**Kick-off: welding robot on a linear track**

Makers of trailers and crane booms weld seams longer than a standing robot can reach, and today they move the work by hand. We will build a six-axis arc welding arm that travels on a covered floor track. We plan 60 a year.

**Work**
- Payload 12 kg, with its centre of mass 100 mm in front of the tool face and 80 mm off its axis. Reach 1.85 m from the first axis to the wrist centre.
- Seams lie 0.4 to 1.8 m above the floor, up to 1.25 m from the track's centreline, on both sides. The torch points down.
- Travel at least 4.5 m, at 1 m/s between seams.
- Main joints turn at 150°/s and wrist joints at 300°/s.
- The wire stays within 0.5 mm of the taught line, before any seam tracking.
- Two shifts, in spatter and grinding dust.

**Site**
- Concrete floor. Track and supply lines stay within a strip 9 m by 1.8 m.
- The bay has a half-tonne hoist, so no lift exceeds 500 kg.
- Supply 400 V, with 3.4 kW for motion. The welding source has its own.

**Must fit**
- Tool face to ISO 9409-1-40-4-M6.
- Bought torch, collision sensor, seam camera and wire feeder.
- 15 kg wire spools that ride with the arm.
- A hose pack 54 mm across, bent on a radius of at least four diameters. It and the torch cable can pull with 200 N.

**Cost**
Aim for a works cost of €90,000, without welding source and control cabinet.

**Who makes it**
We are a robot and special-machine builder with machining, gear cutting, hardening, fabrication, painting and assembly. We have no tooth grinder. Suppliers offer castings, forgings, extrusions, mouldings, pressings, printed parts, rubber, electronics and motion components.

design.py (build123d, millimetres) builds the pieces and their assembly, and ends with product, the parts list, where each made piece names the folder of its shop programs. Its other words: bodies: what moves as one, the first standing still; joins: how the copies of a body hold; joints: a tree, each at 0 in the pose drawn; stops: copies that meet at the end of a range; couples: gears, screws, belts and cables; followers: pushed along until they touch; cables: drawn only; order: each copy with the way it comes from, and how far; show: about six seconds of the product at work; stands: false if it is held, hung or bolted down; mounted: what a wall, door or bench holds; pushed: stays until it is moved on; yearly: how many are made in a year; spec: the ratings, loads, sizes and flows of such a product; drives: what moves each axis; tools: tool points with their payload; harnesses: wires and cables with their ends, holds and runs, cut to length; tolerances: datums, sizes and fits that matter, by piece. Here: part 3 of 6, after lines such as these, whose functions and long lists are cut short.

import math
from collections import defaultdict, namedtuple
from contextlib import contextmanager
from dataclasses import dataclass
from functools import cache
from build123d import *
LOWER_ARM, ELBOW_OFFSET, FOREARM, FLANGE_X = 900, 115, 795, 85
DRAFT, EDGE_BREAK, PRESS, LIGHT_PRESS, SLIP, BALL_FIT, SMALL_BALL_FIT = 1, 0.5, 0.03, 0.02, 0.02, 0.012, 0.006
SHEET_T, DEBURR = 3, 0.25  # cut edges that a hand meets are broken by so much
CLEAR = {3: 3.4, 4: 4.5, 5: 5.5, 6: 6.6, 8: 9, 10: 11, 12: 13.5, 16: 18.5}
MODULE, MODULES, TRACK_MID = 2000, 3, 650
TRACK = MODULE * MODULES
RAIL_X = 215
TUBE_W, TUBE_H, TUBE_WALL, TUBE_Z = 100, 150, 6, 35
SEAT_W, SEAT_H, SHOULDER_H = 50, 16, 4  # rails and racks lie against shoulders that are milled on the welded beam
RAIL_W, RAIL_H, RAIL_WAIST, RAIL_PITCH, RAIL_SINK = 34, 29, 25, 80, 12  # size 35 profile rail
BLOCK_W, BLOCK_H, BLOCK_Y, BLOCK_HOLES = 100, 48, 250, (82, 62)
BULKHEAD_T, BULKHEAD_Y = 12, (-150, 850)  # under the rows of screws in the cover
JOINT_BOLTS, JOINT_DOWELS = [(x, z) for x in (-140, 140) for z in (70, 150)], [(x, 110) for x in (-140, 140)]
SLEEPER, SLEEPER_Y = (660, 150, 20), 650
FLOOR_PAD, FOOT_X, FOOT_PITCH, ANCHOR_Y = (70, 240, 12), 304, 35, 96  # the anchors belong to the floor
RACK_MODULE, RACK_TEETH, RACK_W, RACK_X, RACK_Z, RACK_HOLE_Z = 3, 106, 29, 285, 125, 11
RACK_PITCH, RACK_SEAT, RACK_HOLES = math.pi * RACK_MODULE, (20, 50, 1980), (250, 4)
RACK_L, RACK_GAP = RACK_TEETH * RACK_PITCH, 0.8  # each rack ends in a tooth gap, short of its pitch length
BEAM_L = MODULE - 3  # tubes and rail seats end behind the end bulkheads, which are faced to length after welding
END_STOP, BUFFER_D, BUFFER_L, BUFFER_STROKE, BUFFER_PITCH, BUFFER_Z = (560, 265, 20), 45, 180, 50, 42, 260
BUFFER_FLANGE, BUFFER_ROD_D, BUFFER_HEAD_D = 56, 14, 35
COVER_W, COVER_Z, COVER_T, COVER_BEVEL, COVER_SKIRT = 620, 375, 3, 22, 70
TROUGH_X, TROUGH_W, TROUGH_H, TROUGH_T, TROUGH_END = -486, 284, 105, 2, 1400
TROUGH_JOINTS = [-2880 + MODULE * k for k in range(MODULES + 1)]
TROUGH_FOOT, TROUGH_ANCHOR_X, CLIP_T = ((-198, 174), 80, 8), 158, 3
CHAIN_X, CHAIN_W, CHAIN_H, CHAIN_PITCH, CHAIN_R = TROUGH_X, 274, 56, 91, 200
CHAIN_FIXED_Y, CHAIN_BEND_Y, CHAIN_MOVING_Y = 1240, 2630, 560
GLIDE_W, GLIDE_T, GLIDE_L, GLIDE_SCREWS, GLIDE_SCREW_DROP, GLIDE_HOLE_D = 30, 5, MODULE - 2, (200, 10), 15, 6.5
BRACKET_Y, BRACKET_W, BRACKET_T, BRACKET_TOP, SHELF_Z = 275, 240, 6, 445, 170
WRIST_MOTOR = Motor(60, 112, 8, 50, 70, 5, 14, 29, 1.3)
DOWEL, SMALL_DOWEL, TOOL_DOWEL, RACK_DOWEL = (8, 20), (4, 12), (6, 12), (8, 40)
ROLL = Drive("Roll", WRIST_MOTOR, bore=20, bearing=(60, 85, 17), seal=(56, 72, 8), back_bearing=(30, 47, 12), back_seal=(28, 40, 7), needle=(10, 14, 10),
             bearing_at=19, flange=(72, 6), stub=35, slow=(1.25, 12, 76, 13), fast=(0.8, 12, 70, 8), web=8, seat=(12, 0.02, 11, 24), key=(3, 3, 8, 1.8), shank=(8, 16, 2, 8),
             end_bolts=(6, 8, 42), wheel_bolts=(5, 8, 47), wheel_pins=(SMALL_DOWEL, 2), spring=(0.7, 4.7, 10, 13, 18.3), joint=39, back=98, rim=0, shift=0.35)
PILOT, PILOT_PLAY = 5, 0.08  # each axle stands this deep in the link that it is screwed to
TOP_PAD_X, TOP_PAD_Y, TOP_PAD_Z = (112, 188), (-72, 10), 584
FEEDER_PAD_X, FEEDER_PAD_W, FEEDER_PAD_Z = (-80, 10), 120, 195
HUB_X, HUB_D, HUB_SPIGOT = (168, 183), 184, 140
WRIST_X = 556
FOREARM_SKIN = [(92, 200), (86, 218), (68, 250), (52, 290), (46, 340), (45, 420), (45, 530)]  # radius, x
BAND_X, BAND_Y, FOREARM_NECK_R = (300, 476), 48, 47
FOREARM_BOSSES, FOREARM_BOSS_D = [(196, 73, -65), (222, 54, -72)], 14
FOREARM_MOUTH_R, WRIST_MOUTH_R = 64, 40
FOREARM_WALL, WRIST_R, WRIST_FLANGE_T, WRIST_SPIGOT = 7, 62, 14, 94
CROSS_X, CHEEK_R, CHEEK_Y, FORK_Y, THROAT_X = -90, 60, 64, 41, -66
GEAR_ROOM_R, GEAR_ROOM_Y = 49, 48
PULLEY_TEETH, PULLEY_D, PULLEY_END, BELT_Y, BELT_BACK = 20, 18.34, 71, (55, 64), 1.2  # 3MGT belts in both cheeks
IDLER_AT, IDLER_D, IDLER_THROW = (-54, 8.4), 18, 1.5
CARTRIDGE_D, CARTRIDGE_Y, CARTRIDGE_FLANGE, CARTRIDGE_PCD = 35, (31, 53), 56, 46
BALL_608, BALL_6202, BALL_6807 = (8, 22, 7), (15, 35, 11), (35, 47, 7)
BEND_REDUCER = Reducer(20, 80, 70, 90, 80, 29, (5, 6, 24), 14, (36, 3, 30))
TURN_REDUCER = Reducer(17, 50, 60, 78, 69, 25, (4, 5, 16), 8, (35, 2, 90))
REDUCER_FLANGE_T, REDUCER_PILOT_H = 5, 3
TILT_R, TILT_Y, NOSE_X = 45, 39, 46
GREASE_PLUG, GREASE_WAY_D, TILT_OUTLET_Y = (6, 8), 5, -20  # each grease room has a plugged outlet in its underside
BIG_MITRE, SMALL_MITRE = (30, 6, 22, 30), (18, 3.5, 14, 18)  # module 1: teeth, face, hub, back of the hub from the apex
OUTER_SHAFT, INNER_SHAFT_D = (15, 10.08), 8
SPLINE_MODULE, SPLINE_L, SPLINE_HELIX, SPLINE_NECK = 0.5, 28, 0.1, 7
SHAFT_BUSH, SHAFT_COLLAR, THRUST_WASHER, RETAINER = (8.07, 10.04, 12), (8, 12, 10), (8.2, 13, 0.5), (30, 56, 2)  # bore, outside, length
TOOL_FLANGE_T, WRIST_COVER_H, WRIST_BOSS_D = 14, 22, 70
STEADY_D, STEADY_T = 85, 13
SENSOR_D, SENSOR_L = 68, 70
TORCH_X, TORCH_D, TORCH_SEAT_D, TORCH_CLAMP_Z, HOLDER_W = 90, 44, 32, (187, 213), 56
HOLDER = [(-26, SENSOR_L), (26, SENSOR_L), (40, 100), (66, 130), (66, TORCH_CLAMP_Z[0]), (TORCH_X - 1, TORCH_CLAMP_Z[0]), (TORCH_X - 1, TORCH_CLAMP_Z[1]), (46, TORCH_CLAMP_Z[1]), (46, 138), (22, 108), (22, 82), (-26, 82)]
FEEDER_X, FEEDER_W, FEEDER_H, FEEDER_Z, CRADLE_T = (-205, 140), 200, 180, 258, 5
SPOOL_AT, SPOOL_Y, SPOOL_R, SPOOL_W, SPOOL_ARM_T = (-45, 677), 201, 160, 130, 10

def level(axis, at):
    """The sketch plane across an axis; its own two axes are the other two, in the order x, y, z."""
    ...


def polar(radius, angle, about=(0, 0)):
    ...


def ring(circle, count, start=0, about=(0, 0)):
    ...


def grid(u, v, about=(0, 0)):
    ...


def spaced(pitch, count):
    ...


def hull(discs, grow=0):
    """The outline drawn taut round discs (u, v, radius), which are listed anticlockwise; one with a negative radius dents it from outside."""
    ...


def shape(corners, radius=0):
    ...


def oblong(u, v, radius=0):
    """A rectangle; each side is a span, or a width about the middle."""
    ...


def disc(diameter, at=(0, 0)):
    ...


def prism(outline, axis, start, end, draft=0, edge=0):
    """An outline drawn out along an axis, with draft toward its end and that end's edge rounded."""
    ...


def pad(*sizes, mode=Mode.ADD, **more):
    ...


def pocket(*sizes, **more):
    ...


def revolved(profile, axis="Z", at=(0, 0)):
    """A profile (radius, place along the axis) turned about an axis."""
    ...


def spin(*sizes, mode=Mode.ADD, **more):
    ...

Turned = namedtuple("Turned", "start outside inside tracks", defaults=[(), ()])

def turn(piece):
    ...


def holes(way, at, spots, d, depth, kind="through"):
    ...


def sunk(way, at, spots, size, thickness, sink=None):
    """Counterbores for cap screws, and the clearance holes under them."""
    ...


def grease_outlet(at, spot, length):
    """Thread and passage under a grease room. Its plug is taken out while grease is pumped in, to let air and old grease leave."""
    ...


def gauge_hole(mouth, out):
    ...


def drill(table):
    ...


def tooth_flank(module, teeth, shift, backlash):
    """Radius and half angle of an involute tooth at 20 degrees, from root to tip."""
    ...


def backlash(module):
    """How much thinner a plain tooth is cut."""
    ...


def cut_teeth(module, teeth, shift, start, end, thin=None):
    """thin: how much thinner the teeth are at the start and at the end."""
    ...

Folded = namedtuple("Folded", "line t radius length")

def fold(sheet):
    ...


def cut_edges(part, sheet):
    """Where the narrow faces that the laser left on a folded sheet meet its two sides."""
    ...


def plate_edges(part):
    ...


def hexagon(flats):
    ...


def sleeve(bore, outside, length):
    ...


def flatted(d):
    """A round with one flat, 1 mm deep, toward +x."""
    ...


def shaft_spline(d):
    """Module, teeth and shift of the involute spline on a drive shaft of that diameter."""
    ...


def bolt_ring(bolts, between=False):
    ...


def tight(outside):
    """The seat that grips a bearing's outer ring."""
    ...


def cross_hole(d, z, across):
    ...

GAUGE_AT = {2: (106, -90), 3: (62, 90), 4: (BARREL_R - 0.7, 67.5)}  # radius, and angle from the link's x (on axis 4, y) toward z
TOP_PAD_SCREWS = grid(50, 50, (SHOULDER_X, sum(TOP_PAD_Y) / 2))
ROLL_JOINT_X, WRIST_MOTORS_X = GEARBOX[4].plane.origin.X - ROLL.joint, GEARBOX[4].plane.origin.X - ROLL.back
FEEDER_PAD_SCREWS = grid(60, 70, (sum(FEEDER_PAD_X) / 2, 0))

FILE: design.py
# ================================================================ forearm: x along axis 4, from axis 3
# The hub is turned about z, which lies along axis 4.
FOREARM_HUB = Turned(HUB_X[0], [(HUB_D, HUB_X[1]), (HUB_SPIGOT - 0.12, HUB_X[1] + 3)], [(ROLL.pilot + PILOT_PLAY, HUB_X[0] + PILOT), (ROLL.bore + 2, HUB_X[1] + 3)])
FOREARM_HUB_HOLES = [holes("+Z", HUB_X[1] + 3, bolt_ring(ROLL.end_bolts), CLEAR[6], HUB_X[1] + 3 - HUB_X[0] - PILOT), *sunk("-Z", HUB_X[0], ring(160, 8), 6, HUB_X[1] - HUB_X[0], 7),
                     gauge_hole((*polar(HUB_D / 2, GAUGE_AT[4][1]), sum(HUB_X) / 2), (*polar(1, GAUGE_AT[4][1]), 0))]


def make_forearm_hub():
    with BuildPart() as part:
        turn(FOREARM_HUB)
        drill(FOREARM_HUB_HOLES)
    return part.part


WRIST_SCREWS = ring(108, 8, 22.5)
FOREARM_HOLES = {
    "register": holes("-X", HUB_X[1], [(0, 0)], HUB_SPIGOT, 4, "seat"),
    "hub": holes("-X", HUB_X[1], ring(160, 8), 6, 14, "tap"),
    "wrist register": holes("+X", WRIST_X, [(0, 0)], WRIST_SPIGOT, 4, "seat"),
    "wrist": holes("+X", WRIST_X, WRIST_SCREWS, CLEAR[6], WRIST_FLANGE_T),
}


def forearm_profile(before, curve, after):
    with BuildSketch() as profile:
        with BuildLine():
            Spline(*curve)
            Polyline(curve[-1], *after, (0, after[-1][1]), (0, before[0][1]), *before, curve[0])
        make_face()
    return profile.face()


def forearm_skin():
    neck = WRIST_X - WRIST_FLANGE_T
    with BuildPart() as part:
        spin(forearm_profile([(HUB_D / 2, HUB_X[1])], FOREARM_SKIN, [(FOREARM_NECK_R, neck - 4), (FOREARM_NECK_R, neck), (WRIST_R, neck), (WRIST_R, WRIST_X)]), "X")
        for way in (-1, 1):  # the flat band along each side
            pad(hull([(x, 0, 27) for x in BAND_X]), "Y", way * 32, way * BAND_Y, draft=20)
            for x, y, z in FOREARM_BOSSES:
                pad(disc(FOREARM_BOSS_D, (x, z)), "Y", 0, way * y, draft=DRAFT, edge=3)
    return part.part


def forearm_room():
    curve = [(r - FOREARM_WALL - 1, x) for r, x in FOREARM_SKIN[2:]]
    with BuildPart() as room:
        spin(forearm_profile([(FOREARM_MOUTH_R, HUB_X[1]), (FOREARM_MOUTH_R, 204), (72, 210), (72, 226)], curve, [(curve[-1][0], WRIST_X)]), "X")
        for way in (-1, 1):  # the core follows both bands, so the wall stays even
            pad(hull([(x, 0, 22) for x in BAND_X]), "Y", way * 20, way * (BAND_Y - FOREARM_WALL - 1), draft=20, edge=3)
    return room.part


def make_forearm():
    with BuildPart() as part:
        add(forearm_skin())
        add(forearm_room(), mode=Mode.SUBTRACT)
        drill(FOREARM_HOLES)
    return part.part


# The two drive shafts lie along z, from the apex of the mitre gears back to the motors. Their hardened splines are cut on a slight helix,
# so they bear on both flanks of the rotors' straight ones and have no play; they are drawn straight
MOTOR_REACH = FOREARM + CROSS_X - WRIST_MOTORS_X
OUTER_SHAFT_Z = (SMALL_MITRE[3] + THRUST_WASHER[2], MOTOR_REACH + SPLINE_L - 2)
INNER_SHAFT_Z = (8, MOTOR_REACH + WRIST_MOTOR.length + SPLINE_L - 2)


def drive_shaft_teeth(d, span):
    return (*shaft_spline(d), span[1] - SPLINE_L - 2, span[1], [0, 0])


def spline_neck(d, span):
    """Diameter and ends of the neck into which the hob runs out."""
    start = drive_shaft_teeth(d, span)[3]
    return d - 4.6 * SPLINE_MODULE, start - SPLINE_NECK, start


OUTER_SHAFT_STEPS = Turned(OUTER_SHAFT_Z[0], [(OUTER_SHAFT[0] + BALL_FIT, BIG_MITRE[3] + BALL_6202[2] + 4), (OUTER_SHAFT[0] - SLIP, OUTER_SHAFT_Z[1])])
INNER_SHAFT_STEPS = Turned(INNER_SHAFT_Z[0], [(INNER_SHAFT_D + LIGHT_PRESS, INNER_SHAFT_Z[1])])


def spans(start, steps):
    return [(d, steps[k - 1][1] if k else start, end) for k, (d, end) in enumerate(steps)]


def drive_shaft(d, steps, bore, span, gear_end):
    with BuildPart() as part:
        spin([(bore / 2, span[0]), *[(size / 2, z) for size, *ends in spans(steps.start, steps.outside) for z in ends], (bore / 2, span[1])])
        pocket(oblong(d, (span[0], gear_end)), "X", d / 2 - 1, d)
        neck, *ends = spline_neck(d, span)
        spin(oblong((neck / 2, d), tuple(ends)), mode=Mode.SUBTRACT)
        cut_teeth(*drive_shaft_teeth(d, span))
    return part.part


def make_outer_drive_shaft():
    return drive_shaft(OUTER_SHAFT[0], OUTER_SHAFT_STEPS, OUTER_SHAFT[1], OUTER_SHAFT_Z, BIG_MITRE[3])


def make_inner_drive_shaft():
    return drive_shaft(INNER_SHAFT_D, INNER_SHAFT_STEPS, 0, INNER_SHAFT_Z, SMALL_MITRE[3])


def mitre_tooth(teeth, face):
    """One straight tooth toward +x; its section is that of the equivalent spur gear on the back cone."""
    cone, slope = teeth / math.sqrt(2), math.sqrt(0.5)
    flank = [polar(r, half) for r, half in tooth_flank(1, teeth * math.sqrt(2), 0, 0.03)]
    flank = [(flank[0][0] - 0.4, flank[0][1]), *flank[-3:]]
    heel = [Vector(u * slope, v, (2 * cone - u) * slope) for u, v in flank + [(u, -v) for u, v in flank[::-1]]]
    return Solid.make_loft([Wire.make_polygon([corner * size for corner in heel]) for size in (0.995, 1.005 - face / cone)], ruled=True)


def mitre_gear(sizes, bore, pinned):
    """A stock mitre gear on the z axis, with the apex at the origin; it has a cross pin or a flat."""
    teeth, face, hub, back = sizes
    root, toe = (teeth / 2 - 1.25 * math.sqrt(0.5), teeth / 2 + 1.25 * math.sqrt(0.5)), 1 - face * math.sqrt(2) / teeth
    with BuildPart() as part:
        spin([(0, root[1] * toe), (root[0] * toe, root[1] * toe), root, (hub / 2, root[0] + root[1] - hub / 2), (hub / 2, back), (0, back)])
        add([mitre_tooth(teeth, face).moved(Rot(0, 0, 360 * k / teeth)) for k in range(teeth)], clean=False)
        add(prism(disc(bore) if pinned else flatted(bore), "Z", 0, back), mode=Mode.SUBTRACT, clean=False)
        if pinned:
            drill([cross_hole(2.5, back - 4, hub)])
        elif sizes is BIG_MITRE:
            drill([holes("-Z", 0, [(0, 0)], OUTER_SHAFT[0] + 1, OUTER_SHAFT_Z[0], "sink")])
    return part.part


# ================================================================ wrist: origin at its centre
def cheek(radius):
    return hull([(0, 0, radius), (CROSS_X, 0, radius)])


WRIST_BACK, CHEEK_TOP = WRIST_X - FOREARM, CHEEK_R + 1.2
SHAFT_BEARING_X = CROSS_X - BIG_MITRE[3] - BALL_6202[2]
CHEEK_SCREWS = [polar(54.5, a) for a in (-60, 0, 60)] + [polar(54.5, a, (CROSS_X, 0)) for a in (120, 180, 240)] + [(CROSS_X / 2, z) for z in (-54.5, 54.5)]
EAR_T = GEAR_ROOM_Y - FORK_Y
RETAINER_THREADS = holes("-X", SHAFT_BEARING_X, ring(CARTRIDGE_PCD, 4, 45), 4, 10, "tap")
IDLER_SCREW = (IDLER_AT[0] - IDLER_THROW, IDLER_AT[1])
WRIST_WAY_L = CHEEK_TOP - CARTRIDGE_D / 2 + 1
WRIST_TOP_HOLES = [holes("+Z", CHEEK_TOP, [(CROSS_X, 0)], 6, 8, "tap"), holes("+Z", CHEEK_TOP, [(CROSS_X, 0)], GREASE_WAY_D, WRIST_WAY_L), gauge_hole((0, -50, CHEEK_R + 0.4), (0, 0, 1))]
WRIST_OUTLET = grease_outlet(-CHEEK_TOP, (CROSS_X, 0), WRIST_WAY_L)
WRIST_HOUSING_HOLES = [
    holes("-X", WRIST_BACK - 3, [(0, 0)], STEADY_D, STEADY_T, "seat"),
    holes("+Y", GEAR_ROOM_Y, [(IDLER_SCREW[0], -IDLER_SCREW[1])], 5, EAR_T, "tap through"),
    holes("-Y", -GEAR_ROOM_Y, [IDLER_SCREW], 5, EAR_T, "tap through"),
    holes("-X", SHAFT_BEARING_X - 3, [(0, 0)], RETAINER[1] + 2, 3, "sink"),
    holes("-X", WRIST_BACK, WRIST_SCREWS, 6, 13, "tap"),
    holes("-X", SHAFT_BEARING_X, [(0, 0)], BALL_6202[1], BALL_6202[2], "seat"),
    holes("-X", SHAFT_BEARING_X + BALL_6202[2], [(0, 0)], 32.5, BIG_MITRE[3], "sink"),
    holes("+Y", GEAR_ROOM_Y, [(CROSS_X, 0)], CARTRIDGE_D, GEAR_ROOM_Y, "seat"),
    holes("-Y", -GEAR_ROOM_Y, [(CROSS_X, 0)], CARTRIDGE_D, GEAR_ROOM_Y, "seat"),
    holes("-Y", -GEAR_ROOM_Y, [(0, 0)], CARTRIDGE_D, EAR_T + 1, "seat"),
    holes("+Y", GEAR_ROOM_Y, [(0, 0)], BEND_REDUCER.body, EAR_T + 1, "seat"),
    holes("+Y", GEAR_ROOM_Y, ring(BEND_REDUCER.pcd, 8, 22.5), 4, EAR_T, "tap through"),
    holes("-Y", -GEAR_ROOM_Y, ring(CARTRIDGE_PCD, 4, 45), 4, EAR_T, "tap through"),
    holes("+Y", GEAR_ROOM_Y, ring(CARTRIDGE_PCD, 4, 45, (CROSS_X, 0)), 4, 9, "tap"),
    holes("-Y", -GEAR_ROOM_Y, ring(CARTRIDGE_PCD, 4, 45, (CROSS_X, 0)), 4, 9, "tap"),
]


@cache
def wrist_housing_skin():
    with BuildPart() as part:
        spin([(0, WRIST_BACK - 3), (WRIST_SPIGOT / 2 - 0.02, WRIST_BACK - 3), (WRIST_SPIGOT / 2 - 0.02, WRIST_BACK), (WRIST_R, WRIST_BACK), (WRIST_R, WRIST_BACK + 24),
              (WRIST_R - 4, WRIST_BACK + 50), (WRIST_R - 4, CROSS_X), (0, CROSS_X)], "X")
        for way in (-1, 1):
            pad(cheek(CHEEK_TOP), "Y", 0, way * CHEEK_Y, draft=DRAFT)
            pad(hull([(WRIST_BACK + 16, 0, 6), (CROSS_X, 0, 6)]), "Y", way * 40, way * (CHEEK_Y - 0.5), draft=3, edge=2)  # side rib
    return part.part


def wrist_housing_room():
    return revolved([(0, WRIST_BACK - 3), (WRIST_MOUTH_R, WRIST_BACK - 3), (WRIST_MOUTH_R, WRIST_BACK + 18), (50, WRIST_BACK + 30), (50, SHAFT_BEARING_X - 30), (40, SHAFT_BEARING_X - 18),
                     (40, SHAFT_BEARING_X - 6), (37, SHAFT_BEARING_X - 3), (0, SHAFT_BEARING_X - 3)], "X")


def fork_gap():
    return prism(oblong((THROAT_X, 80), 2 * FORK_Y, 5), "Z", -70, 70)


def make_wrist_housing():
    with BuildPart() as part:
        add(wrist_housing_skin())
        add([wrist_housing_room(), fork_gap()], mode=Mode.SUBTRACT)
        for way in (-1, 1):
            pocket(cheek(GEAR_ROOM_R), "Y", way * GEAR_ROOM_Y, way * CHEEK_Y)
        drill([*WRIST_HOUSING_HOLES, RETAINER_THREADS, *WRIST_TOP_HOLES, *WRIST_OUTLET])
    return part.part


SHAFT_STEADY = Turned(0, [(STEADY_D + 2 * PRESS, STEADY_T)], [(RETAINER[0], STEADY_T - BALL_6202[2]), (BALL_6202[1] - BALL_FIT, STEADY_T)])


def make_shaft_steady():
    with BuildPart() as part:
        turn(SHAFT_STEADY)
    return part.part


GREASE_NIPPLE_D = 6  # thread, major diameter
GREASE_NIPPLE_DEEP = 5.5  # length of the thread
GREASE_NIPPLE_AF = 7  # hexagon, across flats
GREASE_NIPPLE_BODY = 3  # height of the hexagon
GREASE_NIPPLE_ANGLE = 0  # the head's lean from the thread's axis
GREASE_NIPPLE_Z = 3  # height at which the head's axis leaves the thread's
GREASE_NIPPLE_OUT = 0  # along the head's axis to its foot
GREASE_NIPPLE_HEAD = 6.5  # diameter of the head's bead, which the coupler grips


def make_grease_nipple_nipple():
    lean = math.radians(GREASE_NIPPLE_ANGLE)
    along = (math.sin(lean), 0, math.cos(lean))
    with BuildPart() as nipple:
        Cylinder(GREASE_NIPPLE_D / 2, GREASE_NIPPLE_DEEP, align=(Align.CENTER, Align.CENTER, Align.MAX))
        chamfer(nipple.edges().group_by(Axis.Z)[0], 0.6)
        with BuildSketch():
            RegularPolygon(GREASE_NIPPLE_AF / 2, 6, major_radius=False, rotation=30)  # a flat faces +x
        extrude(amount=GREASE_NIPPLE_BODY)
        with BuildSketch(Plane(origin=(0, 0, GREASE_NIPPLE_Z), x_dir=(along[2], 0, -along[0]), z_dir=(0, -1, 0))):  # half the head
            f = GREASE_NIPPLE_OUT
            Polygon((0, 0), (3, 0), (3, f), (2.45, f + 1.4), (2.45, f + 2.8), (GREASE_NIPPLE_HEAD / 2, f + 3.8), (GREASE_NIPPLE_HEAD / 2, f + 4.9), (1.6, f + 7.5), (0, f + 7.5), align=None)
        revolve(axis=Axis((0, 0, GREASE_NIPPLE_Z), along))
        with Locations(Plane(origin=(0, 0, GREASE_NIPPLE_Z), x_dir=(along[2], 0, -along[0]), z_dir=along).offset(GREASE_NIPPLE_OUT + 7.5)):
            Cylinder(1, 1, mode=Mode.SUBTRACT)
            with Locations((0, 0, -0.9)):
                Sphere(0.9)  # the ball that closes it
        with Locations((0, 0, -GREASE_NIPPLE_DEEP)):
            Cylinder(1.25, GREASE_NIPPLE_DEEP + GREASE_NIPPLE_Z, align=(Align.CENTER, Align.CENTER, Align.MIN), mode=Mode.SUBTRACT)
    return nipple.part


BEARING_RETAINER_HOLES = [holes("+Z", RETAINER[2], ring(CARTRIDGE_PCD, 4, 45), CLEAR[4], RETAINER[2])]


def make_bearing_retainer():
    """Holds the outer drive shaft's bearing against the thrust of the mitre gears."""
    with BuildPart() as part:
        add(sleeve(*RETAINER))
        drill(BEARING_RETAINER_HOLES)
    return part.part


WRIST_COVER_HOLES = sunk("+Z", 7, CHEEK_SCREWS, 4, 7, 3)
BELT_ROOM_H = PULLEY_END - CHEEK_Y + 1


def belt_room():
    return hull([(0, 0, 14), (*IDLER_AT, 14), (CROSS_X, 0, 14)])


def wrist_cover_casting():
    with BuildPart() as part:
        pad(cheek(CHEEK_R), "Z", 0, 7, draft=3, edge=2)
        pad(hull([(0, 0, 44), (CROSS_X, 0, 34)]), "Z", 7, 11.5, draft=40)
        pad(disc(WRIST_BOSS_D), "Z", 11.5, WRIST_COVER_H, draft=15, edge=2)
        for foot in ((CROSS_X - 24, 11), (48, 6.5)):  # a rib runs down from the boss to each end
            loft([level("X", x) * shape([(-7, 5), (7, 5), (3, top), (-3, top)]) for x, top in ((math.copysign(28, foot[0]), WRIST_COVER_H - 3), foot)])
    return part.part


def make_wrist_cover():
    with BuildPart() as part:
        add(wrist_cover_casting())
        pocket(belt_room(), "Z", 0, BELT_ROOM_H)
        drill(WRIST_COVER_HOLES)
    return part.part


WRIST_HOUSING_HOLES += [holes(way, int(way[0] + "1") * CHEEK_Y, CHEEK_SCREWS, 4, 10, "tap") for way in ("+Y", "-Y")]

# Cartridges, cross shafts and pulleys lie along z, which runs outward from the wrist's middle plane.
BEARING_CARTRIDGE = Turned(CARTRIDGE_Y[0], [(CARTRIDGE_D - 0.01, GEAR_ROOM_Y), (CARTRIDGE_FLANGE, CARTRIDGE_Y[1])],
                           [(BALL_608[1] + SMALL_BALL_FIT, CARTRIDGE_Y[0] + BALL_608[2]), (19, CARTRIDGE_Y[1] - BALL_608[2]), (BALL_608[1] + SMALL_BALL_FIT, CARTRIDGE_Y[1])])
BEARING_CARTRIDGE_HOLES = [holes("+Z", CARTRIDGE_Y[1], ring(CARTRIDGE_PCD, 4, 45), CLEAR[4], CARTRIDGE_Y[1] - GEAR_ROOM_Y)]
PULLEY_PIN_Y = PULLEY_END - 3


def make_bearing_cartridge():
    with BuildPart() as part:
        turn(BEARING_CARTRIDGE)
        drill(BEARING_CARTRIDGE_HOLES)
    return part.part


def cross_shaft_steps(mitre):
    """The large mitre gear is held by its cross pin alone, just short of the bearing; the small one also seats on a collar."""
    steps = [(8, mitre[3]), (11, CARTRIDGE_Y[0])] if mitre is SMALL_MITRE else [(11, CARTRIDGE_Y[0])]
    return Turned(mitre[0] / 2 - 1, [*steps, (8 + SMALL_BALL_FIT, PULLEY_END)])


def cross_shaft_holes(mitre):
    return [cross_hole(2.5, mitre[3] - 4, 11), cross_hole(2.5, PULLEY_PIN_Y, 8)]


def cross_shaft(mitre):
    with BuildPart() as part:
        turn(cross_shaft_steps(mitre))
        drill(cross_shaft_holes(mitre))
    return part.part


def make_wrist_pulley():
    low, high = BELT_Y[0] - 0.5, BELT_Y[1] + 0.5
    steps = [(12, low - 0.8), (22, low), (PULLEY_D, high), (22, high + 0.8), (14, PULLEY_END)]
    with BuildPart() as part:
        spin([(4, CARTRIDGE_Y[1]), *[(d / 2, z) for d, *ends in spans(CARTRIDGE_Y[1], steps) for z in ends], (4, PULLEY_END)])
        with BuildSketch(Plane.XY.offset(low)):
            with PolarLocations(PULLEY_D / 2 - 0.2, PULLEY_TEETH):
                Circle(0.95)
        extrude(amount=high - low, mode=Mode.SUBTRACT)
        drill([cross_hole(2.5, PULLEY_PIN_Y, 14)])
    return part.part


def belt_outline(grow):
    """Round both pulleys, and under the idler, which bends it the other way."""
    return hull([(0, 0, PULLEY_D / 2), (*IDLER_AT, -BELT_BACK - IDLER_D / 2), (CROSS_X, 0, PULLEY_D / 2)], grow)


def make_wrist_belt():
    # It is drawn without its teeth
    with BuildPart() as part:
        pad(belt_outline(BELT_BACK), "Z", *BELT_Y)
        pocket(belt_outline(0), "Z", *BELT_Y)
    return part.part


IDLER_BORE, IDLER_Y, IDLER_TOP = 11, (BELT_Y[0] - 1, BELT_Y[1] + 1), BELT_Y[1] + 3


def make_idler_eccentric():
    """It is turned about its screw until the belt is taut, and then clamped."""
    with BuildPart() as part:
        pad(disc(IDLER_BORE + 2), "Z", GEAR_ROOM_Y, IDLER_Y[0] - 0.1)
        pad(disc(IDLER_BORE - 0.06), "Z", GEAR_ROOM_Y, IDLER_TOP)
        pad(hexagon(IDLER_BORE + 2), "Z", IDLER_Y[1] + 0.1, IDLER_TOP)
        pocket(disc(CLEAR[5], (-IDLER_THROW, 0)), "Z", GEAR_ROOM_Y, IDLER_TOP)
    return part.part

def make_idler_roller():
    with BuildPart() as part:
        pad(disc(IDLER_D), "Z", *IDLER_Y)
        pocket(disc(IDLER_BORE), "Z", *IDLER_Y)
    return part.part


# Strain wave units: the back of the flange lies on z = 0, the output at +z, the input shaft at -z.
def reducer_holes(unit, way):
    return holes(way, REDUCER_FLANGE_T * (way == "+Z"), ring(unit.pcd, 8, 22.5), CLEAR[4], REDUCER_FLANGE_T)


def reducer_race(unit, play):
    r, z = unit.body / 2 - 8, unit.length - 6
    return [(0, 4 - play), (r + play, 4 - play), (r + play, z - 3), (r + 3 + play, z), (r + play, z + 3), (r + play, unit.length), (0, unit.length)]


def reducer_case(unit):
    with BuildPart() as part:
        spin([(4.03, 0), (unit.flange / 2, 0), (unit.flange / 2, REDUCER_FLANGE_T), (unit.body / 2, REDUCER_FLANGE_T), (unit.body / 2, unit.length - 2), (unit.body / 2 - 1, unit.length - 1), (4.03, unit.length - 1)])
        if unit is TURN_REDUCER:
            spin([(4.03, 0), (12, 0), (12, -23), (11, -24), (4.03, -24)])  # the input shaft's bearings
        else:
            pocket(disc(14), "Z", 0, 0.5)
        spin(reducer_race(unit, 0.04), mode=Mode.SUBTRACT)
        drill([reducer_holes(unit, "+Z")])
    return part.part


def reducer_threads(unit):
    return holes("+Z", unit.length, bolt_ring(unit.bolts), unit.bolts[0], 9, "sink")


def reducer_dowels(unit):
    return holes("+Z", unit.length, ring(*unit.dowels), SMALL_DOWEL[0], SMALL_DOWEL[1] / 2, "sink")


def reducer_output(unit):
    """Its pilot centres what it drives, and dowels carry the torque."""
    with BuildPart() as part:
        spin(reducer_race(unit, 0))
        pocket(disc(unit.body - 18), "Z", 0, unit.length - 11)
        pad(disc(unit.pilot - 0.01), "Z", unit.length, unit.length + REDUCER_PILOT_H, edge=EDGE_BREAK)
        drill([reducer_threads(unit), reducer_dowels(unit)])
    return part.part


def wave_generator(unit, shaft, pin_at):
    with BuildPart() as part:
        pad(disc(8), "Z", -shaft, 4)
        pad(disc(unit.body - 18.1), "Z", 4, unit.length - 11.1)
        drill([cross_hole(2.5, -pin_at, 8)])
    return part.part


TILT_SEAT_Y = GEAR_ROOM_Y + REDUCER_FLANGE_T - BEND_REDUCER.length
TILT_WAY_L = TILT_R - 20
TILT_OUTLET = grease_outlet(-TILT_R, (0, TILT_OUTLET_Y), TILT_WAY_L)
TILT_BODY_HOLES = {
    "recess": holes("+Y", TILT_Y, [(0, 0)], BEND_REDUCER.body + 2, TILT_Y - TILT_SEAT_Y, "sink"),
    "bearing": holes("-Y", -TILT_Y, [(0, 0)], tight(BALL_6807[1]), BALL_6807[2], "seat"),
    "room": holes("-Y", BALL_6807[2] - TILT_Y, [(0, 0)], 42, TILT_Y - BALL_6807[2] + TILT_SEAT_Y - 8, "sink"),
    "output": holes("-Y", TILT_SEAT_Y - 8, bolt_ring(BEND_REDUCER.bolts), CLEAR[5], 8),
    "pilot": holes("+Y", TILT_SEAT_Y, [(0, 0)], BEND_REDUCER.pilot, REDUCER_PILOT_H + 1, "seat"),
    "dowels": holes("+Y", TILT_SEAT_Y, ring(*BEND_REDUCER.dowels), SMALL_DOWEL[0], 8, "ream through"),
    "nipple": holes("-X", -TILT_R, [(0, 0)], 6, 8, "tap"),
    "grease way": holes("-X", -TILT_R, [(0, 0)], GREASE_WAY_D, TILT_WAY_L),
    "gauge": gauge_hole((0, -20, TILT_R), (0, 0, 1)),
    "nose": holes("+X", NOSE_X, [(0, 0)], 24, 30, "seat"),
    "reducer": holes("+X", NOSE_X, ring(TURN_REDUCER.pcd, 8, 22.5), 4, 6.5, "tap"),
}


def tilt_body_outline():
    with BuildSketch() as outline:
        add(hull([(0, 0, TILT_R), (NOSE_X - 3, 3 - TILT_Y - 1, 3), (NOSE_X - 3, TILT_Y - 2, 3)]))
    return outline.face()


def make_tilt_body():
    with BuildPart() as part:
        pad(tilt_body_outline(), "Y", -TILT_Y, TILT_Y)
        drill([*TILT_BODY_HOLES.values(), *TILT_OUTLET])
    return part.part


# ISO 9409-1-40-4-M6: 50 h8 spigot, 25 H7 bore, 6 H7 pin hole. The tool's face lies on z = 0.
TOOL_BORE, TOOL_PIN_AT = 25, (20, 0)
TOOL_FLANGE = Turned(-TOOL_FLANGE_T, [(50, 0)], [(TURN_REDUCER.pilot, -10), (TOOL_BORE, 0)])
TOOL_FLANGE_HOLES = [holes("+Z", -10, bolt_ring(TURN_REDUCER.bolts), CLEAR[4], TOOL_FLANGE_T - 10), holes("+Z", 0, ring(40, 4, 45), 6, TOOL_FLANGE_T, "tap through"),
                     holes("+Z", 0, [TOOL_PIN_AT], TOOL_DOWEL[0], TOOL_FLANGE_T, "ream through"), holes("-Z", -TOOL_FLANGE_T, ring(*TURN_REDUCER.dowels), SMALL_DOWEL[0], SMALL_DOWEL[1] / 2 + 1, "ream")]


def make_tool_flange():
    with BuildPart() as part:
        turn(TOOL_FLANGE)
        drill(TOOL_FLANGE_HOLES)
    return part.part


# ================================================================ welding gear
COLLISION_SENSOR_HOLES = sunk("+Z", SENSOR_L, ring(40, 4, 45), 6, SENSOR_L, SENSOR_L - 10)
HOLDER_SCREWS = [(-19, 0), (0, -19), (0, 19), (8, 0)]
CAMERA_SCREWS = [(0, 152), (0, 174)]
CLAMP_SCREWS = [(y, sum(TORCH_CLAMP_Z) / 2) for y in (-22, 22)]
# Dowels in the holder locate it on the sensor and the camera on it, and set the torch's length and turn
HOLDER_DOWELS, CAMERA_DOWELS = [(-10, y) for y in (-23, 23)], [(y, 163) for y in (-16, 16)]
TORCH_DOWEL, TORCH_DOWEL_X = (0, sum(TORCH_CLAMP_Z) / 2), TORCH_X - TORCH_SEAT_D / 2


def hole_and_slot(spots, axis, start, end):
    """Take a pair of small dowels."""
    first, second = [Vector(*at) for at in spots]
    along, r = (second - first).normalized() * 0.5, (SMALL_DOWEL[0] + SLIP) / 2
    pocket(disc(2 * r, spots[0]), axis, start, end)
    pocket(hull([(at.X, at.Y, r) for at in (second - along, second + along)]), axis, start, end)


def make_collision_sensor():
    """A sprung, insulating torch mount, with the pilot of ISO 9409-1 and a slot for its pin."""
    r = SENSOR_D / 2
    with BuildPart() as part:
        spin([(0, 0), (25, 0), (25, 6), (r, 16), (r, 26), (r - 3, 29), (r, 32), (r - 3, 35), (r, 38), (r - 3, 41), (r, 44), (r, SENSOR_L - 3), (r - 3, SENSOR_L), (0, SENSOR_L)])
        pad(disc(TOOL_BORE - SLIP), "Z", 0, -4, edge=EDGE_BREAK)
        pocket(hull([(TOOL_PIN_AT[0] + x, TOOL_PIN_AT[1], (TOOL_DOWEL[0] + SLIP) / 2) for x in (-0.5, 0.5)]), "Z", 0, 7)
        hole_and_slot(HOLDER_DOWELS, "Z", SENSOR_L, SENSOR_L - 7)
        drill([*COLLISION_SENSOR_HOLES, holes("+Z", SENSOR_L, HOLDER_SCREWS, 5, 12, "sink")])
    return part.part


TORCH_HOLDER_HOLES = [holes("+Z", SENSOR_L + 12, HOLDER_SCREWS, CLEAR[5], 12), *sunk("+X", 66, CAMERA_SCREWS, 5, 20, 8), holes("+X", TORCH_X - 1, CLAMP_SCREWS, 5, 12, "tap")]
HOLDER_DOWEL_HOLES = [holes("-Z", SENSOR_L, HOLDER_DOWELS, SMALL_DOWEL[0], 12, "ream through"), holes("-X", 46, CAMERA_DOWELS, SMALL_DOWEL[0], SMALL_DOWEL[1] / 2, "ream"),
                      holes("-X", 46, [TORCH_DOWEL], TOOL_DOWEL[0], TORCH_DOWEL_X - 45, "ream through")]


def torch_holder_outline():
    with BuildSketch() as outline:
        add(shape(HOLDER))
        fillet([v for v in outline.vertices() if SENSOR_L < v.Y < TORCH_CLAMP_Z[1] and 0 < v.X < TORCH_X - 2], 6.5)
    return outline.face()


def make_torch_holder():
    with BuildPart() as part:
        pad(torch_holder_outline(), "Y", -HOLDER_W / 2, HOLDER_W / 2)
        pocket(disc(TORCH_SEAT_D, (TORCH_X, 0)), "Z", *TORCH_CLAMP_Z)
        drill(TORCH_HOLDER_HOLES + HOLDER_DOWEL_HOLES)
    return part.part


TORCH_CLAMP_X = (TORCH_X + 1, TORCH_X + 24)
TORCH_CLAMP_HOLES = sunk("+X", TORCH_CLAMP_X[1], CLAMP_SCREWS, 5, TORCH_CLAMP_X[1] - TORCH_CLAMP_X[0], 15)


def make_torch_clamp():
    with BuildPart() as part:
        pad(oblong(TORCH_CLAMP_X, HOLDER_W), "Z", *TORCH_CLAMP_Z)
        pocket(disc(TORCH_SEAT_D, (TORCH_X, 0)), "Z", *TORCH_CLAMP_Z)
        drill(TORCH_CLAMP_HOLES)
    return part.part


TORCH_TOP, TORCH_SOCKET_Z, NECK_BEND = 90, 150, 22


def make_torch():
    with BuildPart() as part:
        spin([(0, TORCH_TOP), (15, TORCH_TOP), (TORCH_D / 2, 120), (TORCH_D / 2, 172), (TORCH_SEAT_D / 2, 180), (TORCH_SEAT_D / 2, 228), (11, 238), (0, 238)], at=(TORCH_X, 0))
        pad(disc(8, (TORCH_X, TORCH_SOCKET_Z)), "Y", 0, -TORCH_D / 2 - 6)  # socket for the collision sensor
        pocket(disc(TOOL_DOWEL[0] + SLIP, TORCH_DOWEL), "X", TORCH_DOWEL_X, TORCH_DOWEL_X + 7)
        with BuildLine(Plane.XZ) as neck:
            straight = Line((TORCH_X, 238), (TORCH_X, 265))
            bend = JernArc(straight @ 1, straight % 1, 140, NECK_BEND)
        with BuildSketch(Plane.XY.offset(238)):
            with Locations((TORCH_X, 0)):
                Circle(9)
        sweep(path=neck.wire())
        end = neck.wire().edges().sort_by(Axis.Z)[-1]
        nozzle = revolved([(0, -1), (12.5, -1), (12.5, 14), (11.5, 15), (12.5, 16), (12.5, 62), (9, 82), (7.5, 82), (7.5, 70), (3, 70), (2, 83), (0, 83)])
        add(nozzle.moved(Pos(end.vertices().sort_by(Axis.Z)[-1].center()) * Rot(0, -NECK_BEND, 0)))
    return part.part


def make_seam_camera():
    with BuildPart() as part:
        pad(shape([(-8, 104), (14, 104), (46, 146), (46, 186), (30, 214), (-30, 206), (-30, 180)], 4), "Y", -24, 24)
        pad(shape([(-16, 205), (30, 210), (44, 256), (40, 257)]), "Y", -20, 20)  # spatter shield
        pad(shape([(-14, 198), (32, 204), (30, 212), (-16, 206)]), "Y", -26, 26)  # its clip
        for spot in ((8, 118), (-14, 172), (34, 174)):  # screws of the side covers
            pad(disc(7, spot), "Y", -25.5, 25.5)
        hole_and_slot(CAMERA_DOWELS, "X", 46, 39)
        drill([holes("+X", 46, CAMERA_SCREWS, 5, 10, "sink")])
    return part.part


# The cradle's y lies along the forearm.
CRADLE_L, CRADLE_MID = 240, -100
FEEDER_CRADLE = Folded([(-125, FEEDER_Z - CRADLE_T / 2), (-70, FEEDER_Z - CRADLE_T / 2), (-70, FEEDER_PAD_Z + CRADLE_T / 2), (70, FEEDER_PAD_Z + CRADLE_T / 2),
                        (70, FEEDER_Z - CRADLE_T / 2), (125, FEEDER_Z - CRADLE_T / 2)], CRADLE_T, 6, CRADLE_L)
FEEDER_SCREWS = grid(200, 224, (CRADLE_MID, 0))
FEEDER_CRADLE_HOLES = [holes("+Z", FEEDER_PAD_Z + CRADLE_T, [(y, x - CRADLE_MID) for x, y in FEEDER_PAD_SCREWS], CLEAR[8], CRADLE_T),
                       holes("+Z", FEEDER_Z, [(y, x - CRADLE_MID) for x, y in FEEDER_SCREWS], 5, CRADLE_T, "tap through")]
WIRE_FEEDER_HOLES = holes("+Z", 7, FEEDER_SCREWS, 6.6, 7)


def make_feeder_cradle():
    with BuildPart() as part:
        fold(FEEDER_CRADLE)
        drill(FEEDER_CRADLE_HOLES)
    return part.part


def make_wire_feeder():
    """A closed four-roll feeder with motor, encoder and gas valve, on an insulating foot."""
    with BuildPart() as part:
        pad(oblong((CRADLE_MID - CRADLE_L / 2, CRADLE_MID + CRADLE_L / 2), 244, 8), "Z", 0, 7)
        pad(oblong(FEEDER_X, FEEDER_W, 16), "Z", 7, FEEDER_H, edge=14)
        pad(oblong((FEEDER_X[0] + 24, FEEDER_X[1] - 24), (20, FEEDER_H - 24), 8), "Y", -FEEDER_W / 2, -FEEDER_W / 2 - 3)  # door
        for spot in grid(270, 40, (sum(FEEDER_X) / 2, 70)):
            pad(disc(12, spot), "Y", -FEEDER_W / 2, -FEEDER_W / 2 - 6)
        pad(disc(50, (sum(FEEDER_X) / 2, 125)), "Y", -FEEDER_W / 2, -FEEDER_W / 2 - 8, edge=3)  # sight glass over the rolls
        pad(oblong((-166, -146), (10, 38), 3), "Y", -FEEDER_W / 2, -FEEDER_W / 2 - 11, edge=2)  # latch
        pad(disc(48, (0, 95)), "X", FEEDER_X[1], FEEDER_X[1] + 40, edge=4)  # torch socket
        pad(disc(60, (0, 80)), "X", FEEDER_X[0], FEEDER_X[0] - 40, edge=4)  # hose pack inlet
        drill([WIRE_FEEDER_HOLES])
    return part.part


# The spool arm's x lies along the frame's y, and its y points to the frame's rear.
SPOOL_ARM = Folded([(TOP_PAD_Y[0], TOP_PAD_Z + SPOOL_ARM_T / 2), (SPOOL_Y - SPOOL_ARM_T / 2, TOP_PAD_Z + SPOOL_ARM_T / 2), (SPOOL_Y - SPOOL_ARM_T / 2, SPOOL_AT[1] + 45)], SPOOL_ARM_T, 13, 2 * TOP_PAD_X[1])
SPOOL_SCREWS = ring(56, 3, 90)
SPOOL_ARM_HOLES = [holes("+Z", TOP_PAD_Z + SPOOL_ARM_T, [(y, -x) for x, y in TOP_PAD_SCREWS], CLEAR[8], SPOOL_ARM_T),
                   holes("-X", SPOOL_Y - SPOOL_ARM_T, [(-SPOOL_AT[0] - x, SPOOL_AT[1] + z) for x, z in SPOOL_SCREWS], CLEAR[8], SPOOL_ARM_T)]


def make_spool_arm():
    rear, half, top = 45 - SPOOL_AT[0], TOP_PAD_X[1], SPOOL_AT[1] + 45
    with BuildPart() as part:
        fold(SPOOL_ARM)
        pocket(shape([(TOP_PAD_Y[0], -TOP_PAD_X[0]), (20, -TOP_PAD_X[0]), (SPOOL_Y - 50, rear), (SPOOL_Y, rear), (SPOOL_Y, half), (TOP_PAD_Y[0], half)]), "Z", TOP_PAD_Z, top)
        pocket(shape([(20, -half), (SPOOL_Y, -half), (SPOOL_Y, -80), (SPOOL_Y - 50, -80)]), "Z", TOP_PAD_Z, top)
        pocket(shape([(-80, TOP_PAD_Z + 45), (10, top), (-80, top)]), "X", SPOOL_Y - SPOOL_ARM_T, SPOOL_Y)
        chamfer(cut_edges(part, SPOOL_ARM), DEBURR)
        drill(SPOOL_ARM_HOLES)
    return part.part


SPOOL_NOSE = (-178, 185)


def make_spool_case():
    """The case with hub and brake for a 300 mm spool; its back lies on y = 0."""
    with BuildPart() as part:
        pad(disc(2 * SPOOL_R), "Y", 0, SPOOL_W, draft=2, edge=24)
        spin(oblong((SPOOL_R - 3, SPOOL_R), (38, 40)), "Y", mode=Mode.SUBTRACT)  # the lid's seam
        pad(shape([(-150, -30), (-60, 120), (-120, 150), (SPOOL_NOSE[0] + 28, SPOOL_NOSE[1] + 16), (SPOOL_NOSE[0] - 18, SPOOL_NOSE[1] - 6)], 8), "Y", 4, 56)  # wire outlet
        for spot in ((-153, 159), (-176, 146)):
            pad(disc(11, spot), "Y", 4, 1, edge=2)
        pad(oblong((-198, -140), (-60, -5), 10), "Y", 2, 40)  # hinge
        spin([(36, 16), (152, 16), (152, 100), (136, 124), (36, 124)], "Y", mode=Mode.SUBTRACT)
        drill([holes("-Y", 0, SPOOL_SCREWS, 8, 17, "sink")])
    return part.part


# ================================================================ track: y along it
def make_beam_tube():
    with BuildPart() as part:
        pad(oblong(TUBE_W, TUBE_H, 2 * TUBE_WALL), "Y", -BEAM_L / 2, BEAM_L / 2)
        pocket(oblong(TUBE_W - 2 * TUBE_WALL, TUBE_H - 2 * TUBE_WALL, TUBE_WALL), "Y", -BEAM_L / 2, BEAM_L / 2)
    return part.part


RAIL_SEAT_HOLES = [holes("+Z", SEAT_H, [(0, y) for y in spaced(RAIL_PITCH, MODULE // RAIL_PITCH)], 8, SEAT_H, "tap through")]


def make_rail_seat():
    with BuildPart() as part:
        pad(oblong(SEAT_W, BEAM_L), "Z", 0, SEAT_H + SHOULDER_H)
        pocket(oblong((-RAIL_W / 2, SEAT_W / 2), BEAM_L), "Z", SEAT_H, SEAT_H + SHOULDER_H)
        drill(RAIL_SEAT_HOLES)
    return part.part


RACK_SEAT_HOLES = [holes("+X", 0, [(middle + y, 0) for middle in spaced(RACK_L, 2) for y in spaced(*RACK_HOLES)], 8, RACK_SEAT[0], "tap through"),
                   holes("+X", 0, [(middle, 0) for middle in spaced(RACK_L, 2)], RACK_DOWEL[0], RACK_SEAT[0], "ream through")]
RACK_LEDGE = 5


def make_rack_seat():
    with BuildPart() as part:
        pad(oblong(RACK_SEAT[2], RACK_SEAT[1]), "X", -RACK_SEAT[0], RACK_LEDGE)
        pocket(oblong(RACK_SEAT[2], (-RACK_HOLE_Z, RACK_SEAT[1] / 2)), "X", 0, RACK_LEDGE)
        drill(RACK_SEAT_HOLES)
    return part.part


RACK_SCREW_HOLES = [holes("+X", RACK_W, [(y, RACK_HOLE_Z) for y in spaced(*RACK_HOLES)], CLEAR[8] + 1, RACK_W), holes("+X", RACK_W, [(0, RACK_HOLE_Z)], RACK_DOWEL[0], RACK_W, "ream through")]


def make_rack():
    slope, half = math.tan(math.radians(20)), RACK_PITCH / 4 + backlash(RACK_MODULE) / 2
    top, root = half + RACK_MODULE * slope, half - 1.25 * RACK_MODULE * slope
    gap = prism(shape([(-top, RACK_W), (-root, RACK_W - 2.25 * RACK_MODULE), (root, RACK_W - 2.25 * RACK_MODULE), (top, RACK_W)]), "X", 0, RACK_W)
    with BuildPart() as part:
        pad(oblong((0, RACK_W), RACK_L - RACK_GAP), "Z", 0, RACK_W)
        add([gap.moved(Pos(0, y, 0)) for y in spaced(RACK_PITCH, RACK_TEETH + 1)], mode=Mode.SUBTRACT, clean=False)
        drill(RACK_SCREW_HOLES)
    return part.part


# Plates that stand across the track lie in their own xy plane, y up.
COVER_SCREWS_X = spaced(140, 3)
BULKHEAD_HOLES = [holes("+Y", COVER_Z - COVER_T, [(x, BULKHEAD_T / 2) for x in COVER_SCREWS_X], 6, 12, "tap")]
END_BULKHEAD_HOLES = [holes("+Z", BULKHEAD_T, JOINT_BOLTS, CLEAR[12], BULKHEAD_T), holes("+Z", BULKHEAD_T, JOINT_DOWELS, DOWEL[0], BULKHEAD_T, "ream through")]


def bulkhead_side():
    web, top, arm = RAIL_X - TUBE_W / 2, COVER_Z - COVER_T, COVER_W / 2 - 35
    return [(web, TUBE_Z + 12), (web, TUBE_Z + TUBE_H - 12), (60, TUBE_Z + TUBE_H), (60, top - 50), (arm, top - 20), (arm, top)]


def bulkhead(table, thickness=BULKHEAD_T):
    """Ties the two tubes together, and carries the cover on a post that the carriage passes."""
    with BuildPart() as part:
        pad(shape(mirrored(bulkhead_side())), "Z", 0, thickness)
        chamfer(plate_edges(part), DEBURR)
        drill(table)
    return part.part


def make_bulkhead():
    return bulkhead(BULKHEAD_HOLES)


def make_end_bulkhead():
    return bulkhead(END_BULKHEAD_HOLES)


SLEEPER_HOLES = [holes("+Z", SLEEPER[2], [(x, -FOOT_PITCH) for x in (-FOOT_X, FOOT_X)], CLEAR[12], SLEEPER[2]), holes("+Z", SLEEPER[2], [(x, FOOT_PITCH) for x in (-FOOT_X, FOOT_X)], 20, SLEEPER[2], "tap through")]


def make_sleeper():
    with BuildPart() as part:
        pad(oblong(*SLEEPER[:2], 10), "Z", 0, SLEEPER[2])
        chamfer(plate_edges(part), DEBURR)
        drill(SLEEPER_HOLES)
    return part.part


FLOOR_PAD_HOLES = [holes("+Z", FLOOR_PAD[2], [(0, -ANCHOR_Y), (0, ANCHOR_Y)], CLEAR[16], FLOOR_PAD[2]), holes("+Z", FLOOR_PAD[2], [(0, -FOOT_PITCH)], 10, FLOOR_PAD[2], "tap through")]


def make_floor_pad():
    with BuildPart() as part:
        pad(oblong(*FLOOR_PAD[:2], 6), "Z", 0, FLOOR_PAD[2])
        drill(FLOOR_PAD_HOLES)
    return part.part


END_STOP_HOLES = [holes("-Z", 0, JOINT_BOLTS, CLEAR[12], END_STOP[2]),
                  holes("+Z", END_STOP[2], [at for x in (-RAIL_X, RAIL_X) for at in grid(BUFFER_PITCH, BUFFER_PITCH, (x, BUFFER_Z))], 6, 14, "tap"),
                  holes("-Z", 0, [(0, 70)], 8, 14, "tap")]  # for the site's earth lead
BUFFER_HOLES = holes("+Z", 10, grid(BUFFER_PITCH, BUFFER_PITCH), CLEAR[6], 10)


def make_end_stop():
    with BuildPart() as part:
        pad(oblong(END_STOP[0], (TUBE_Z, TUBE_Z + END_STOP[1]), 12), "Z", 0, END_STOP[2])
        chamfer(plate_edges(part), DEBURR)
        drill(END_STOP_HOLES)
    return part.part


def make_buffer():
    """Two of these stop the loaded carriage from its top speed, with its motor still driving."""
    with BuildPart() as part:
        pad(oblong(BUFFER_FLANGE, BUFFER_FLANGE, 4), "Z", 0, 10)
        pad(disc(BUFFER_D), "Z", 10, BUFFER_L - BUFFER_STROKE - 12, edge=2)
        pad(disc(BUFFER_ROD_D), "Z", 10, BUFFER_L - 12)
        pad(disc(BUFFER_HEAD_D), "Z", BUFFER_L - 12, BUFFER_L, edge=2)
        drill([BUFFER_HOLES])
    return part.part


def rail_section(play=0):
    w, n, h = RAIL_W / 2 + play, RAIL_WAIST / 2 + play, RAIL_H
    side = [(w, 0), (w, 0.45 * h), (n, 0.58 * h), (n, 0.68 * h), (w, 0.8 * h), (w, 0.95 * h + play), (w - 0.05 * h, h + play)]
    return shape(side + [(-x, z) for x, z in side[::-1]])


RAIL_SPOTS = [(0, y) for y in spaced(RAIL_PITCH, TRACK // RAIL_PITCH)]
RAIL_HOLES = [holes("+Z", RAIL_H, RAIL_SPOTS, 14, RAIL_SINK, "sink"), holes("+Z", RAIL_H - RAIL_SINK, RAIL_SPOTS, CLEAR[8], RAIL_H - RAIL_SINK)]


def make_rail():
    with BuildPart() as part:
        pad(rail_section(), "Y", -TRACK / 2, TRACK / 2)
        drill(RAIL_HOLES)
    return part.part


RAIL_BLOCK_THREADS = holes("+Z", BLOCK_H, grid(*BLOCK_HOLES), 10, 18, "sink")


def make_rail_block():
    with BuildPart() as part:
        pad(oblong(BLOCK_W, 80), "Z", BLOCK_H - 18, BLOCK_H)
        pad(oblong(68, 80), "Z", 7.5, BLOCK_H)
        pad(oblong(66, 112, 2), "Z", 7.5, BLOCK_H - 2)  # end caps and wipers
        pocket(rail_section(0.05), "Y", -60, 60)
        drill([RAIL_BLOCK_THREADS])
    return part.part


def mirrored(side):
    return [(-x, z) for x, z in side[::-1]] + side


COVER_EDGE, COVER_MID = COVER_W / 2 - COVER_T / 2, COVER_Z - COVER_T / 2
TRACK_COVER = Folded(mirrored([(COVER_EDGE - COVER_BEVEL, COVER_MID), (COVER_EDGE, COVER_MID - COVER_BEVEL), (COVER_EDGE, COVER_Z - COVER_SKIRT)]), COVER_T, 4, MODULE - 1)
TRACK_COVER_HOLES = [holes("+Z", COVER_Z, [(x, y) for x in COVER_SCREWS_X for y in BULKHEAD_Y], 7, COVER_T)]


def make_track_cover():
    with BuildPart() as part:
        fold(TRACK_COVER)
        chamfer(cut_edges(part, TRACK_COVER), DEBURR)
        drill(TRACK_COVER_HOLES)
    return part.part


TROUGH_SCREWS_X, CHAIN_SCREWS_X, TROUGH_SCREW_Y = (-122, 122), (-70, 70), 20


def trough_sheet(length):
    return Folded(mirrored([(TROUGH_W / 2 - TROUGH_T / 2, TROUGH_T / 2), (TROUGH_W / 2 - TROUGH_T / 2, TROUGH_H)]), TROUGH_T, 2, length - 2)


GLIDE_X, GLIDE_Z = TROUGH_W / 2 - TROUGH_T, TROUGH_T + CHAIN_H
GLIDE_RAIL_HOLES = [holes("-Z", 0, [(GLIDE_SCREW_DROP, y) for y in spaced(*GLIDE_SCREWS)], 5, GLIDE_T, "tap through")]


def trough_holes(length, gliding=False):
    floor = [holes("+Z", TROUGH_T, [(x, way * (length / 2 - TROUGH_SCREW_Y)) for x in across for way in (-1, 1)], CLEAR[6], TROUGH_T) for across in (TROUGH_SCREWS_X, CHAIN_SCREWS_X)]
    walls = [holes(way, side * TROUGH_W / 2, [(y, GLIDE_Z - GLIDE_SCREW_DROP) for y in spaced(*GLIDE_SCREWS)], GLIDE_HOLE_D, TROUGH_T) for way, side in (("-X", -1), ("+X", 1))]
    return floor + walls * gliding


def trough(length, gliding=False):
    with BuildPart() as part:
        fold(trough_sheet(length))
        chamfer(cut_edges(part, trough_sheet(length)), DEBURR)
        drill(trough_holes(length, gliding))
    return part.part


def make_glide_rail():
    """Carries the chain's upper run where there is no lower run for it to glide on."""
    with BuildPart() as part:
        pad(oblong((0, GLIDE_W), (0, GLIDE_W)), "Y", -GLIDE_L / 2, GLIDE_L / 2)
        pocket(oblong((GLIDE_T, GLIDE_W), (GLIDE_T, GLIDE_W)), "Y", -GLIDE_L / 2, GLIDE_L / 2)
        drill(GLIDE_RAIL_HOLES)
    return part.part


CLIP_SCREW_X = -TROUGH_W / 2 - 30
TROUGH_FOOT_HOLES = [holes("+Z", TROUGH_FOOT[2], [(x, y) for x in TROUGH_SCREWS_X + CHAIN_SCREWS_X for y in (-TROUGH_SCREW_Y, TROUGH_SCREW_Y)] + [(CLIP_SCREW_X, y) for y in (-16, 16)], 6, TROUGH_FOOT[2], "tap through"),
                     holes("+Z", TROUGH_FOOT[2], [(TROUGH_ANCHOR_X, y) for y in (-22, 22)], CLEAR[10], TROUGH_FOOT[2])]


def make_trough_foot():
    with BuildPart() as part:
        pad(oblong(*TROUGH_FOOT[:2], 5), "Z", 0, TROUGH_FOOT[2])
        chamfer(plate_edges(part), DEBURR)
        drill(TROUGH_FOOT_HOLES)
    return part.part


TROUGH_CLIP = Folded([(-TROUGH_W / 2 - 46, CLIP_T / 2), (-TROUGH_W / 2 - CLIP_T / 2, CLIP_T / 2), (-TROUGH_W / 2 - CLIP_T / 2, 42)], CLIP_T, 3, 60)
TROUGH_CLIP_HOLES = [holes("+Z", CLIP_T, [(CLIP_SCREW_X, y) for y in (-16, 16)], 7, CLIP_T)]


def make_trough_clip():
    with BuildPart() as part:
        fold(TROUGH_CLIP)
        drill(TROUGH_CLIP_HOLES)
    return part.part


# The energy chain is bought with its cables and hoses in it; its y and z are the track's.
CHAIN_Z = TROUGH_FOOT[2] + TROUGH_T
CHAIN_FIXED_HOLES = holes("+Z", CHAIN_Z + 4, [(x, TROUGH_JOINTS[2] + TROUGH_SCREW_Y) for x in CHAIN_SCREWS_X], CLEAR[6], 4)
CHAIN_MOVING_HOLES = holes("+Z", SHELF_Z + 4, [(x, CHAIN_MOVING_Y - 50) for x in (-90, 90)], 7, 4)


def chain_links(joints):
    """Closed links from joint to joint, with their side plates lapping in turn."""
    for k, (a, b) in enumerate(zip(joints, joints[1:])):
        half = CHAIN_W / 2 - 3 * (k % 2)
        add(prism(hull([(*a, CHAIN_H / 2), (*b, CHAIN_H / 2)], -1.5 * (k % 2)), "X", -half, half), clean=False)


def make_chain_lower_run():
    count = round((CHAIN_BEND_Y - CHAIN_FIXED_Y) / CHAIN_PITCH) + 2
    with BuildPart() as part:
        chain_links([(CHAIN_FIXED_Y + CHAIN_PITCH * k, CHAIN_Z + CHAIN_H / 2) for k in range(count)])
        pad(shape([(CHAIN_FIXED_Y - 115, CHAIN_Z), (CHAIN_FIXED_Y + 10, CHAIN_Z), (CHAIN_FIXED_Y, CHAIN_Z + 30), (CHAIN_FIXED_Y - 60, CHAIN_Z + 4), (CHAIN_FIXED_Y - 115, CHAIN_Z + 4)]), "X", -100, 100)
        drill([CHAIN_FIXED_HOLES])
    return part.part
